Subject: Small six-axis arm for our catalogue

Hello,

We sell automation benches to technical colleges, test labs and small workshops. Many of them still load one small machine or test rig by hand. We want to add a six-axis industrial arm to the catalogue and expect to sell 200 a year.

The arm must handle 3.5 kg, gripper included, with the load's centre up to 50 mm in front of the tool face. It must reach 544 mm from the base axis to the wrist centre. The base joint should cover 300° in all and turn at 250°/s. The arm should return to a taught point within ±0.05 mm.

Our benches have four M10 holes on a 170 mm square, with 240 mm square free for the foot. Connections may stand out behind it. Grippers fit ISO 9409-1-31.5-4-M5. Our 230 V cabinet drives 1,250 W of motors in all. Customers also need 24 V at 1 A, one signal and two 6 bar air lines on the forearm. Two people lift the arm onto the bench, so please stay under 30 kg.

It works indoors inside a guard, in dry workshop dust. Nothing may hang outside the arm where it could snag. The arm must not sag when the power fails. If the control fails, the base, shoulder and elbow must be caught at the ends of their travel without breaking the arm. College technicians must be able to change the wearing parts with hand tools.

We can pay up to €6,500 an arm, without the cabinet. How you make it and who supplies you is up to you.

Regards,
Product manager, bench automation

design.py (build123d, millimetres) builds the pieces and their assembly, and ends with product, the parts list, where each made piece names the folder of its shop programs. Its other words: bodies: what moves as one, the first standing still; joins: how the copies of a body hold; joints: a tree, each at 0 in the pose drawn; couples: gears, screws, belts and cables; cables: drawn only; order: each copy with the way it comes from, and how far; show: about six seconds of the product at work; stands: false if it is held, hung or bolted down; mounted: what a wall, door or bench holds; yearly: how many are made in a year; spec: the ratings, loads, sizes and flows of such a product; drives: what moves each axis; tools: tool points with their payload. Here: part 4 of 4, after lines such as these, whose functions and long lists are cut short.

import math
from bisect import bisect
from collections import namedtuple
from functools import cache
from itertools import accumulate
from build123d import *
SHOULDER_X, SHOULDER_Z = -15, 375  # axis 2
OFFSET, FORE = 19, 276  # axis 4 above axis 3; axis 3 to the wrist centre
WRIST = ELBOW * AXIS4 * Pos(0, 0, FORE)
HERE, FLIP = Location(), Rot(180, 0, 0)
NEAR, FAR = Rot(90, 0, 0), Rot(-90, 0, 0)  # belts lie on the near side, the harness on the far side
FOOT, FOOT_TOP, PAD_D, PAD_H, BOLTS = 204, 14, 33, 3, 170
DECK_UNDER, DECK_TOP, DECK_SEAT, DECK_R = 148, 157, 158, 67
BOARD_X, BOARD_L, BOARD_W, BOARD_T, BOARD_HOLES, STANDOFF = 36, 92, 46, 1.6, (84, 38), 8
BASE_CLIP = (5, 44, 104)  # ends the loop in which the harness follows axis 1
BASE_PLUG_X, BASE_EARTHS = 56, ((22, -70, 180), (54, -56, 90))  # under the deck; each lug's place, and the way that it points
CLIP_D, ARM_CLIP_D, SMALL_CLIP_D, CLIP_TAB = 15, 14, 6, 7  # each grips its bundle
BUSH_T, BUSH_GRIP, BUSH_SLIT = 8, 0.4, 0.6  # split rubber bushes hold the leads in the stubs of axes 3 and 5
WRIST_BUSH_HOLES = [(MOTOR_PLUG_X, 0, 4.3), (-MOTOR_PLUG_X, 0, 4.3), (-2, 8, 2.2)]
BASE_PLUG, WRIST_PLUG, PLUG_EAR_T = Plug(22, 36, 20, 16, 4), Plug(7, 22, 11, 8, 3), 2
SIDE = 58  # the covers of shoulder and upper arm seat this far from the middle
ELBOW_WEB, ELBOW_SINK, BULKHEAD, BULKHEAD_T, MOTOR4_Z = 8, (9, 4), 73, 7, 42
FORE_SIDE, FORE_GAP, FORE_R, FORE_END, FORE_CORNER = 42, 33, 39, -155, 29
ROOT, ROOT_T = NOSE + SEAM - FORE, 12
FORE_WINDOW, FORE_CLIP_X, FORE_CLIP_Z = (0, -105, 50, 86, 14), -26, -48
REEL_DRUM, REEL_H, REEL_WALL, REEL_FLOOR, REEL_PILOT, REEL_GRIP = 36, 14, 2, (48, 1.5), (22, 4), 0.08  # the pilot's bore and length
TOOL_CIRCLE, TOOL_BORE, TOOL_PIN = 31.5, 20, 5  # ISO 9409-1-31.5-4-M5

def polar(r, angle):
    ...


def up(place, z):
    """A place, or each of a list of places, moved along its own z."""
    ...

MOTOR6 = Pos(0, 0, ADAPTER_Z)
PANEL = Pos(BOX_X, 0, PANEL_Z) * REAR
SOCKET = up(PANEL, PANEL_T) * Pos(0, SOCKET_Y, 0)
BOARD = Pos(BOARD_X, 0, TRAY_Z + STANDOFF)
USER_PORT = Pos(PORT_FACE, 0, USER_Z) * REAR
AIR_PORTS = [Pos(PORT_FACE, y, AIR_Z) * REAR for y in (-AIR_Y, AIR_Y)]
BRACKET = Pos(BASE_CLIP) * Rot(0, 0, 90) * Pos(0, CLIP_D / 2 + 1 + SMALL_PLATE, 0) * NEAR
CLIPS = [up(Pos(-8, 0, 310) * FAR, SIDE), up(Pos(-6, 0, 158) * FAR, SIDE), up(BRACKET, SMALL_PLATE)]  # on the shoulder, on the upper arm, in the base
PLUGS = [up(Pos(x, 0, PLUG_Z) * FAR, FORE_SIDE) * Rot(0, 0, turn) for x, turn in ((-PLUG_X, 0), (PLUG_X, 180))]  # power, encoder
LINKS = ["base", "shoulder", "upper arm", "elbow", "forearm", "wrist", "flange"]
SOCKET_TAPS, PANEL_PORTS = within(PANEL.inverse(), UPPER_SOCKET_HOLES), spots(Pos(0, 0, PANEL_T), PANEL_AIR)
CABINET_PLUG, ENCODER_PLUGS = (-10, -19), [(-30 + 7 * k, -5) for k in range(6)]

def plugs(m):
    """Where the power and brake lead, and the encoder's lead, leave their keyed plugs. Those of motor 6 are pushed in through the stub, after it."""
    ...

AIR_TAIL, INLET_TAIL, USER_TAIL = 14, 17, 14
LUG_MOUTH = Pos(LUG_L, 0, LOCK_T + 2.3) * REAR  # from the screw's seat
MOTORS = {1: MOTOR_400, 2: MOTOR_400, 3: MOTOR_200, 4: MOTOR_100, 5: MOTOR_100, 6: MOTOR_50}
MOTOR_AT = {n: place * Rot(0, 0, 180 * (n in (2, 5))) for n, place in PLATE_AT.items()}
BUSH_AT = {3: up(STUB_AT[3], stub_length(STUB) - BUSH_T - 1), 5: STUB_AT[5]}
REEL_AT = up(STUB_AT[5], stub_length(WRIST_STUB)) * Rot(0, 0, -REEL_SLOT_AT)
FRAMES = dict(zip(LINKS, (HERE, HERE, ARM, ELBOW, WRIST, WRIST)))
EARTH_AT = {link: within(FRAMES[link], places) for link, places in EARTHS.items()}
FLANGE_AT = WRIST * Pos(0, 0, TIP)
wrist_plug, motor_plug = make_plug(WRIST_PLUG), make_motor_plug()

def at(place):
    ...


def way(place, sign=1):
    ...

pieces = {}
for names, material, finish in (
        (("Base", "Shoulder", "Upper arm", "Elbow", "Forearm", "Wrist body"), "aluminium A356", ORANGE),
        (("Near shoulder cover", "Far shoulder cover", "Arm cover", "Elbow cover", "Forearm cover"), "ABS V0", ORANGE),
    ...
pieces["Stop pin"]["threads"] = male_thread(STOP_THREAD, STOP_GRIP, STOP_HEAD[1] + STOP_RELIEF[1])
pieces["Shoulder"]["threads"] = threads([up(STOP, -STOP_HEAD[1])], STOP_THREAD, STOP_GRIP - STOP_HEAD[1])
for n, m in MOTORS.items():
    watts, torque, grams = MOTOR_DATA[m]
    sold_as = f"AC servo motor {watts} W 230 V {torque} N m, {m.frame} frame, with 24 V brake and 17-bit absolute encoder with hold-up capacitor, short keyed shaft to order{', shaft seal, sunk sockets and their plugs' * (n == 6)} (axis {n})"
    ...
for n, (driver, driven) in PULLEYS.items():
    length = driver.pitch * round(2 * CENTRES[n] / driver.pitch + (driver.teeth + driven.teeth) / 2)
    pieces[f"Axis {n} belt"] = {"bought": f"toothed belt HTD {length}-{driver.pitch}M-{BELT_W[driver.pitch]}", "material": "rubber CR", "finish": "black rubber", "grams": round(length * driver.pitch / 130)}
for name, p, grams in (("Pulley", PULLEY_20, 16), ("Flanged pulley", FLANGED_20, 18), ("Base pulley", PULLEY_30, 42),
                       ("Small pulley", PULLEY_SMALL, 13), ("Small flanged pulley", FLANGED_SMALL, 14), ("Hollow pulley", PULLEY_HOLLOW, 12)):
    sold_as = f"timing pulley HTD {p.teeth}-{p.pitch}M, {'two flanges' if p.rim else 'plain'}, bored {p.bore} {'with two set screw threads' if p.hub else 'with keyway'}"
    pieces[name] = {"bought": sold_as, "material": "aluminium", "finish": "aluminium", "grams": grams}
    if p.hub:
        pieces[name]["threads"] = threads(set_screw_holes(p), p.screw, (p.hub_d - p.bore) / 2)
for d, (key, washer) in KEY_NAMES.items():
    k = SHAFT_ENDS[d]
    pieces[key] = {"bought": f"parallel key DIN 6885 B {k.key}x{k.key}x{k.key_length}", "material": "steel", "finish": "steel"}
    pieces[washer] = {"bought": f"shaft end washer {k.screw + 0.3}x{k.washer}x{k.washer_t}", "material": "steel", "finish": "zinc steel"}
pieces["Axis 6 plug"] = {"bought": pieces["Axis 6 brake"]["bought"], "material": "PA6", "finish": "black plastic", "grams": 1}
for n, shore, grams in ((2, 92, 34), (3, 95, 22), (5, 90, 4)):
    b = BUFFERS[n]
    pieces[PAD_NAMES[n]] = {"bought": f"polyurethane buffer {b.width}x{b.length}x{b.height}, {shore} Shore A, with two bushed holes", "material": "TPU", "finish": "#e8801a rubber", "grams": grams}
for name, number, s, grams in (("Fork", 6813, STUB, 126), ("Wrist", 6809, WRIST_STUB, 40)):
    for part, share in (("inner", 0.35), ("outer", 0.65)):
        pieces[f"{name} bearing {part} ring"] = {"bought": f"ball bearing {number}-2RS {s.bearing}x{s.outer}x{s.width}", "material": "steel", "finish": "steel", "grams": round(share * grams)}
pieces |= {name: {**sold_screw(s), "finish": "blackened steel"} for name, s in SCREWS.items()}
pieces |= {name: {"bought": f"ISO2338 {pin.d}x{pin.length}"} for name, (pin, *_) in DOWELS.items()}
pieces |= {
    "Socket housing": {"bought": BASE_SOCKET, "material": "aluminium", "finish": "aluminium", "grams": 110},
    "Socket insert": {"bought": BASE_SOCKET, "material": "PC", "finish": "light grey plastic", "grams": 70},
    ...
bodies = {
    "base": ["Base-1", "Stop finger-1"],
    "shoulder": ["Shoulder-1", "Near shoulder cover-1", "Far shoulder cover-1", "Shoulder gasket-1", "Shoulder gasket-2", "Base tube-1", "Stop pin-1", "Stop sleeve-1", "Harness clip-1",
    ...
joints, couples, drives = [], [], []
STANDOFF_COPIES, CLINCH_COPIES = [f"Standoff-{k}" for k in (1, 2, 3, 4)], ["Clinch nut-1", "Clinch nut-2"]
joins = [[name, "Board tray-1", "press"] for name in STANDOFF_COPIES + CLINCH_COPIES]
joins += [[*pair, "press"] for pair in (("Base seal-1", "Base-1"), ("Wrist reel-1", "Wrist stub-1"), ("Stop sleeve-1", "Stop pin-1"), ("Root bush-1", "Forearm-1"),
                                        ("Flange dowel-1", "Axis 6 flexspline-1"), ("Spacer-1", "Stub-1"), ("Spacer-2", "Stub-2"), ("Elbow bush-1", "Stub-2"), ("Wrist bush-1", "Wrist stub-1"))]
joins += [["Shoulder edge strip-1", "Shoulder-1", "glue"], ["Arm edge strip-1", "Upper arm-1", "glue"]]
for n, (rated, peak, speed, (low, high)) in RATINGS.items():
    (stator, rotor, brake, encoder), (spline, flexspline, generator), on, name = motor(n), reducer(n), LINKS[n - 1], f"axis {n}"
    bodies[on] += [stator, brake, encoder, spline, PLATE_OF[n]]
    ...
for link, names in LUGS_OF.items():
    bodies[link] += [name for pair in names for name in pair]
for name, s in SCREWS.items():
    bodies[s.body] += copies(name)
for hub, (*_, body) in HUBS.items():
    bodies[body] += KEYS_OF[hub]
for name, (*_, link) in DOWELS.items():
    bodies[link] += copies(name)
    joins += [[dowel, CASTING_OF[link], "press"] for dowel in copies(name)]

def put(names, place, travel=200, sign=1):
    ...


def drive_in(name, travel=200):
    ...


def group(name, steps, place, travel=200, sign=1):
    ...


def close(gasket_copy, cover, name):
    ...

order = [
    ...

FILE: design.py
    put("Lead clip-1", FAR, 50), drive_in("Forearm clip screw", 50), put(["Wrist plug-1", "Wrist plug-2"], FAR, 50), drive_in("Plug screw", 50),
    *group("bracket", [{"put": ["Harness bracket-1"]}, put("Harness clip-2", BRACKET, 30), drive_in("Base clip screw", 30)], FLIP), drive_in("Bracket screw"),
    put("Base plug-1", FLIP), drive_in("Base plug screw"),
    put("Bottom plate-1", FLIP, 40), drive_in("Bottom screw", 30), put("Panel gasket-1", PANEL, 20),
    *group("panel", [{"put": ["Board tray-1"]}, put(CLINCH_COPIES, PANEL, 10, -1), put(STANDOFF_COPIES, FLIP, 20), put("Encoder board-1", HERE, 30), drive_in("Board screw", 30),
                     put("Connector panel-1", PANEL, 20), put(["Socket housing-1", "Socket insert-1"], PANEL, 40), drive_in("Socket screw", 40), drive_in("Tray screw", 40),
                     put(["Air inlet-1", "Air inlet-2"], PANEL, 40), put(["Inlet nut-1", "Inlet nut-2"], PANEL, 30, -1)], PANEL, 140),
    drive_in("Panel screw", 40),
    *close("Shoulder gasket-1", "Near shoulder cover-1", "Near shoulder screw"), *close("Shoulder gasket-2", "Far shoulder cover-1", "Far shoulder screw"),
    *close("Arm gasket-1", "Arm cover-1", "Near arm screw"), *close("Arm gasket-2", "Arm cover-2", "Far arm screw"),
    *close("Forearm gasket-1", "Forearm cover-1", "Near forearm screw"), *close("Forearm gasket-2", "Forearm cover-2", "Far forearm screw"),
    *close("Elbow gasket-1", "Elbow cover-1", "Elbow cover screw"),
]

# ---------------------------------------------------------------- harness
X, Y, Z = Vector(1, 0, 0), Vector(0, 1, 0), Vector(0, 0, 1)
# The moving leads have no jackets: each is a few loose, fine-stranded ETFE cores of 0.7 to 1.3 across, and an encoder's has a spiral-screened pair of 2.
# They lie greased in a braided sleeve. Each lead is drawn as one round strand, and the sleeve is left off
POWER_D, SIGNAL_D, STRAND_D, HOSE_D = {1: 4, 2: 4, 3: 4, 4: 3, 5: 3, 6: 3}, 3, 2.2, 4
# The leads of the bundle, and where each lies in it. It loses a motor's two leads and a link's earth wire after each clamp: it is 14.5, 13, 11.5 and then 10 across.
BUNDLE = ["user", "power 5", "encoder 5", "air 1", "power 6", "encoder 6", "air 2", "earth 5", *(f"{kind} {n}" for n in (4, 3, 2) for kind in ("power", "encoder", "earth"))]
LAYS = {17: [(-2.6, -2.5), (-5.2, -2.2), (2.5, -5.1), (-2.1, 0.6), (0.7, 2.8), (5, 2.7), (2.2, -0.4), (-0.5, -2), (2.9, 4.9), (4.8, -3.1), (-4, -4.6), (-2.2, 4.7), (-5.1, 2.6),
             (-6.1, 0.2), (-1, -5.1), (5.7, -0.2), (0.6, 6.1)],
        14: [(-1.3, -3), (-4.3, -2.6), (0.4, -5), (-1.7, 0.1), (1.6, 1.3), (4.2, 2.8), (4.5, -0.7), (1, -1.4), (1.8, 4.7), (3.2, -3.9), (-2.7, -4.7), (-1.7, 4.2), (-4.5, 2.2), (-5.4, -0.3)],
        11: [(-1.3, -0.9), (-4.1, -1.2), (-0.5, -4.2), (-3, 2.2), (0.4, 1.3), (2.7, 3.2), (3.7, -0.1), (0.8, -1.3), (-0.1, 4.2), (2.5, -3.4), (-3, -3.5)],
        8: [(-0.6, -0.9), (-3.1, -1.7), (-0.7, -3.5), (-2.5, 1.8), (0.5, 3.5), (3.2, 1.6), (2.4, -1.9), (0.7, 0.9)]}
# The bundle's middle line, by the number of its leads: body, point and direction. The loop before the base plug lets the panel draw out 140 with its tray.
# It twists between clamps, one joint to each span, on bends of 20 or more: axis 1 over 475 mm, axis 2 over 300 and axis 3 over 355, at 360 degrees a metre
# at most; axis 4 over 355, at 540. That shears the skin of the thickest strand by 0.9 %, as 360 degrees a metre does a jacketed cable of 3.
CLIP_Y, ARM_CLIP_Y, CLIP_ENDS = SIDE + CLIP_D / 2 + 1, SIDE + ARM_CLIP_D / 2 + 1, (-6, 6)
SHOULDER_CLIP, ARM_CLIP = (clip.position for clip in CLIPS[:2])
SERVICE = [("base", (50, -29, 88), -Y), ("base", (48, -54, 63), -Z), ("base", (48, -54, 42), -Z), ("base", (24, -53, 18), -X), ("base", (0, -52, 42), Z),
           ("base", (0, -52, 104), Z), ("base", (24, -52, 128), X)]
TRUNK = {
    17: [*SERVICE, *(("base", (BASE_PLUG_X, end * BASE_PLUG.length / 2, DECK_UNDER - BASE_PLUG.height / 2), Y) for end in (-1, 1)), ("base", (30, 44, 135), -X),
         *(("base", Vector(BASE_CLIP) - Z * z, -Z) for z in CLIP_ENDS), ("base", (5, 44, 44), -Z), ("base", (30, 44, 19), X), ("base", (55, 44, 44), Z),
         ("base", (27, 22, 80), (-1, -0.8, 0.1)), ("base", (0, 0, 116), Z), ("shoulder", (0, 0, 196), Z), ("shoulder", (-5, 23, 219), Y - X / 5), ("shoulder", (-8, 44, 220), Y),
         ("shoulder", (-8, 68, 244), Z), *(("shoulder", (SHOULDER_CLIP.X, CLIP_Y, SHOULDER_CLIP.Z + z), Z) for z in CLIP_ENDS)],
    14: [("shoulder", (SHOULDER_X, 74, SHOULDER_Z - 24), Z), ("shoulder", (SHOULDER_X, 50, SHOULDER_Z), -Y), ("upper arm", (0, 28, 0), -Y), ("upper arm", (0, 3, 25), Z),
         ("upper arm", (8, 7, 73), (0.2, 0.5, 1)), ("upper arm", (13, 39, 96), (0, 1, 0.3)), ("upper arm", (2, 72, 124), (-0.4, 0.1, 1)),
         *(("upper arm", (ARM_CLIP.X, ARM_CLIP_Y, ARM_CLIP.Z + z), Z) for z in CLIP_ENDS)],
    11: [("upper arm", (-30, 67, 230), (-0.4, 0, 0.9)), ("upper arm", (-19, 69, 283), (0.9, 0, 0.6)), ("upper arm", (25, 67, 279), (1, -0.1, -1)),
         ("upper arm", (38, 67, 223), (-0.3, 0.1, -1)), ("upper arm", (6, 75, 200), (-1, 0.2, 0.3)), ("upper arm", (-8, 80, 231), (0.2, -0.1, 1)),
         *(("elbow", (BUSH_AT[3].position.Y + y) * Y, -Y) for y in (BUSH_T, 0))],
    8: [("elbow", (19, 13, 9), (1, -0.4, -0.1)), ("elbow", (41, 15, -7), (0.3, 0.4, -1)), ("elbow", (26, 25, -42), (-1, 0, -0.9)), ("elbow", (6, -2, -55), (0.2, -1, 0.1)),
        ("elbow", (27, -21, -40), (1, -0.1, 0.9)), ("elbow", (42, -7, -2), (-0.3, 0.6, 1.2)), ("elbow", (29, 0, 21), (-0.8, 0.1, 1)), ("elbow", (OFFSET, 0, MOTOR4_Z + 2), Z),
        ("forearm", (0, 0, ROOT + ROOT_T), Z)],
}
BREAK = len(SERVICE) + 1  # the harness begins at this section, behind the base plug
# From the bundle to where each lead ends. Those of the shoulder, the upper arm and the elbow pass a clamp first, so that no twist reaches their plugs.
BRANCHES = {
    "power 2": [((12, 68, 337), X), ((32, 68, 317), -Z), ((8, 74, 231), -Z), ((24, 57, 211), (0.6, -0.8, 0))],
    "encoder 2": [((12, 74, 337), X), ((26, 72, 317), -Z), ((20, 74, 231), -Z), ((24, 57, 215), (0.2, -0.8, 0))],
    "earth 2": [((-24, 64, 334), -X)],
    "power 3": [((13, 66, 185), X), ((32, 68, 165), -Z), ((26, 66, 143), (-0.5, 0, -1))],
    "encoder 3": [((11, 72, 182), X), ((26, 68, 165), -Z), ((18, 62, 143), (-0.5, 0, -1))],
    "earth 3": [((-17, 63, 177), -X)],
    "power 4": [((7, 27, -7), (0.6, -0.8, -0.6)), ((17, 11, -24), (0.1, -0.4, -1))],
    "encoder 4": [((9, 25, -5), (0.6, -0.8, -0.6)), ((19, 3, -22), (0.1, -0.5, -1))],
    "earth 4": [((14, 30, 14), (1, -0.1, 0.8)), ((48, 14, 36), (0.2, -1, 0.3))],
    "power 5": [((4, 20, -133), (0, 1, 0.9))],
    "encoder 5": [((-4, 20, -133), (0, 1, 0.9))],
    "earth 5": [((2, 26, -138), (0, 1, 0.3))],
    "power 6": [((-10, 24, -134), (-0.4, 1, 0.9))],
    "encoder 6": [((10, 22, -130), (0.4, 1, 0.9))],
}
# The wrist's harness is five strands, laced side by side into a band: phases; brake pair and earth core; earth wire; encoder supply; screened pair.
# It makes 1.3 turns round the reel, 265 mm to its clip. At one end of axis 5 it lies on the drum, 19 in radius (8.7 strands); at the other it swells toward the clip.
# Each point: degrees, radius, and how steeply it spirals out.
BAND = [("wrist", 60, (REEL_DRUM + STRAND_D) / 2, 0), ("wrist", 150, 24, 0.2), ("wrist", 240, 29, 0.05), ("forearm", 420, 27, 0), ("forearm", 540, 28, 0)]


def heading_place(body, where, heading):
    return FRAMES[body] * Location(Plane(where, z_dir=Vector(heading)))


def end_at(body, place, sign=-1):
    return [body, at(place), way(place, sign)]


def points(body, *route):
    """route: pairs of a point and a direction, in the body's frame."""
    return [end_at(body, heading_place(body, *pair), 1) for pair in route]


def laid(across):
    """The bundle's sections; each is the one before, bent without twist."""
    sections, before = [], None
    for count, route in TRUNK.items():
        for body, where, heading in route:
            place = heading_place(body, where, heading)
            along = place.z_axis.direction
            if before and before.cross(along).length > 1e-6:
                across = across.rotate(Axis((0, 0, 0), before.cross(along)), before.get_angle(along))
            sections.append((count, body, Location(Plane(place.position, across, along))))
            before = along
    return sections


SECTIONS = laid(Z)


def in_bundle(name):
    """The encoders' leads and the hoses pass under the base plug."""
    k, drop = BUNDLE.index(name), Pos(0, 0, -(BASE_PLUG.height - 2) * name.startswith(("encoder", "air")))
    return [end_at(body, (drop if j in (BREAK - 1, BREAK) else HERE) * place * Pos(*LAYS[count][k]), 1) for j, (count, body, place) in enumerate(SECTIONS) if k < count]


def from_socket(x, y):
    return end_at("base", SOCKET * Pos(x, y, -22))


def from_board(plug):
    return end_at("base", BOARD * Pos(*plug, BOARD_T), 1)


def to_motor(n, k):
    """k is 0 for power and brake, 1 for the encoder."""
    return end_at(LINKS[n - 1], MOTOR_AT[n] * plugs(MOTORS[n])[k])


def to_lug(link, k=0, sign=-1):
    return end_at(link, EARTH_AT[link][k] * LUG_MOUTH, sign)


def wrist_plug(k, end, rise=0.0):
    """end is -1 toward the root, 1 toward the wrist."""
    return points("forearm", (PLUGS[k].position + Vector(0, WRIST_PLUG.height / 2 + rise, end * WRIST_PLUG.length / 2), -end * Z))[0]


def branch(name):
    kind, n = name.split()[0], int(name[-1])
    end = to_lug(LINKS[n - 1]) if kind == "earth" else wrist_plug(kind == "encoder", -1) if n == 6 else to_motor(n, kind == "encoder")
    return [*points(LINKS[min(n, 5) - 1], *BRANCHES[name]), end]


def wrist_strand(k):
    """From motor 6 or the wrist's lug through the bush and the drum's slot, round the reel, and through the clip to a plug or the forearm's lug."""
    encoder, side, y = k > 2, (-1, 1, 0, -1, 1)[k] * STRAND_D / 2, REEL_AT.position.Y + REEL_FLOOR[1] + 0.5 + (k + 0.5) * STRAND_D
    (x, z, _), clip = WRIST_BUSH_HOLES[(0, 0, 2, 1, 1)[k]], polar(0.85 * STRAND_D, (-54, -126, 162, 18, 90)[k])
    if k == 2:
        start = [to_lug("wrist", 0, 1), *points("wrist", ((-19, 11, -14), (0.7, 1, 0.2)))]
        end = [*points("forearm", ((-31, 50, -82), -Z)), to_lug("forearm", 1)]
    else:
        start = points("wrist", ((x, (MOTOR6 * plugs(MOTORS[6])[encoder]).position.Y, side), Y))
        end = [*points("forearm", *[((sx * 14, 48 + side, -63), X) for sx in (-1, 1)] * encoder), wrist_plug(encoder, 1, side)]
    band = [points(body, ((u, y, v), (out * u - v, 0, out * v + u)))[0] for body, angle, r, out in BAND for u, v in [polar(r, angle)]]
    return [*start, *points("wrist", *(((x, BUSH_AT[5].position.Y + t, side - z), Y) for t in (0, BUSH_T + 3)), ((14, y, 9), Z)), *band,
            *points("forearm", *(((FORE_CLIP_X + clip[0], FORE_SIDE + SMALL_CLIP_D / 2 + 1 + clip[1], FORE_CLIP_Z - t), -Z) for t in CLIP_ENDS)), *end]


def lead(d, finish, through):
    return {"d": d, "finish": finish, "through": through}


# Rails, all from the cabinet onto the pins of the base socket (10 A: 18 motor phases, 6 brakes and their return, 14 for the encoders, 3 for the user):
#   motor power: six servo drives, 230 V three-phase; 2.1 A rated and 7.4 A peak on axes 1 and 2, 1.4 / 4.9 A on axis 3, 1.1 / 3.9 A on axes 4 to 6.
#     An orange lead is three twisted phases and an earth core, 0.5 mm2 on axes 1 to 3 and 0.2 mm2 on axes 4 to 6. Those of axes 2 to 6 pass the base plug,
#     and that of axis 6 also the first wrist plug. The cabinet's two-channel stop circuit takes the torque off all six drives, and each drive guards its
#     motor against overload by the current's square over time.
#   brakes: 24 V, 2 A in all; one output of each drive, a pair of 0.2 mm2 in the same orange lead. They close without current.
#   encoders: 5 V, 0.6 A in all, and one serial pair to each drive; grey cable to the encoder board's J1, green leads from J2 to J7 to the motors, that of
#     axis 6 through the second wrist plug. No plug carries both power and an encoder's lead behind the socket.
#   screens: each has a contact of its own in every plug, from the encoder's case to the board. There they meet the grey cable's screen, and are earthed
#     through the board's four plated screw holes, its tray and the panel.
#   encoder back-up: 3.6 V lithium cell on the encoder board, 0.3 mA, in the green leads; its capacitor holds them for 10 minutes without the cell.
#   user: 24 V, 1 A and one signal, black lead through the base plug to the socket on the forearm. Air: two blue hoses, 6 bar, from the panel to the forearm.
#   earth: yellow wires of 1.5 mm2, each to a lug on a screw of its own. One runs from the socket's earth contact to the base, and one from the base to the
#     base plug; from there one runs to each of shoulder, upper arm, elbow and forearm, and one from the forearm to the wrist: 0.04 ohm to the wrist with
#     the contacts. The earth cores of the orange leads are a second path, to the motors' frames.
# The cabinet, with its mains fuse, its drives and its stop button, is left out; the arm works inside a guard.
ORANGE_LEAD, GREEN_LEAD, EARTH_LEAD = "orange rubber", "green rubber", "yellow rubber"
cables = [lead(POWER_D[1], ORANGE_LEAD, [from_socket(-9, 19), *points("base", ((66, -30, 102), (0, -1, -0.3)), ((64, -46, 40), -Z), ((62, -24, 16), Y), ((62, 8, 16), Y),
                                                                       ((40, 28, 16), -X)), to_motor(1, 0)]),
          lead(SIGNAL_D, GREEN_LEAD, [from_board(ENCODER_PLUGS[0]), *points("base", ((10, -20, 70), -Y), ((26, -38, 48), (0.5, 0, -1)), ((44, -18, 20), (0.5, 1, 0)),
                                                                            ((52, 4, 22), Y), ((34, 20, 24), -X)), to_motor(1, 1)]),
          lead(6, "grey rubber", [from_socket(-11, -16), *points("base", ((48, -17, 68), -X)), end_at("base", BOARD * Pos(*CABINET_PLUG, BOARD_T))]),
          lead(STRAND_D, EARTH_LEAD, [from_socket(0, 27), *in_bundle("earth 2")[:BREAK - 2], *points("base", ((-8, -64, 130), Z)), to_lug("base")]),
          lead(STRAND_D, EARTH_LEAD, [to_lug("base", 1, 1), in_bundle("earth 2")[BREAK - 1]])]

for n in range(2, 7):
    power = in_bundle(f"power {n}")
    cables += [lead(POWER_D[n], ORANGE_LEAD, [from_socket(9 * (n % 2) - 2, 7 * n - 22), *power[:BREAK]]), lead(POWER_D[n], ORANGE_LEAD, [*power[BREAK:], *branch(f"power {n}")]),
               lead(SIGNAL_D, GREEN_LEAD, [from_board(ENCODER_PLUGS[n - 1]), *in_bundle(f"encoder {n}"), *branch(f"encoder {n}")])]
cables += [lead(STRAND_D, EARTH_LEAD, [*in_bundle(f"earth {n}")[BREAK:], *branch(f"earth {n}")]) for n in range(2, 6)]
cables += [lead(STRAND_D, finish, wrist_strand(k)) for k, finish in enumerate((ORANGE_LEAD, ORANGE_LEAD, EARTH_LEAD, GREEN_LEAD, GREEN_LEAD))]
cables += [lead(STRAND_D, "black rubber", [from_socket(-9, 5), *in_bundle("user")[:BREAK]]),
           lead(STRAND_D, "black rubber", [*in_bundle("user")[BREAK:], end_at("forearm", up(WRIST * USER_PORT, -USER_TAIL), 1)])]
for k, (port, outlet) in enumerate(zip(PANEL_PORTS, AIR_PORTS)):
    cables.append(lead(HOSE_D, "blue plastic", [end_at("base", up(PANEL * port, -INLET_TAIL)), *points("base", ((75, 26 * k - 13, 123), -Z), ((65, 8 * k - 10, 101), (-1, -0.5, -1))),
                                                *in_bundle(f"air {k + 1}"), end_at("forearm", up(WRIST * outlet, -AIR_TAIL), 1)]))


def pose(*angles):
    return {f"axis {n}": angle for n, angle in enumerate(angles, 1)}


product = {
    "name": "Six-axis industrial arm, 3.5 kg",
    "yearly": 200,
    "pieces": pieces,
    "bodies": bodies,
    "joins": joins,
    "joints": joints,
    "couples": couples,
    "drives": drives,
    "tools": [{"on": "Tool flange-1", "at": at(FLANGE_AT), "payload_kg": 3.5}],
    "cables": cables,
    "order": order,
    "show": [{"move": pose(-55, -70, 10, 0, -50, 0), "seconds": 1.2},
             {"move": pose(-55, -45, 5, 0, -65, 0), "seconds": 0.6},
             {"move": pose(60, -45, 5, 0, -65, 190), "seconds": 1.2},
             {"move": pose(60, -70, 10, 0, -50, 190), "seconds": 0.6},
             {"move": pose(20, -25, 15, 100, 65, -180), "seconds": 1.4},
             {"move": pose(0, 0, 0, 0, 0, 0), "seconds": 1}],
    "stands": False,
    "mounted": ["Base-1"],
    "spec": {"grams": 26000, "volts": 230, "watts": 1250, "mates": [["Tool flange-1", f"PCD {TOOL_CIRCLE}"], ["Base-1", f"holes {BOLTS}"]]},
}
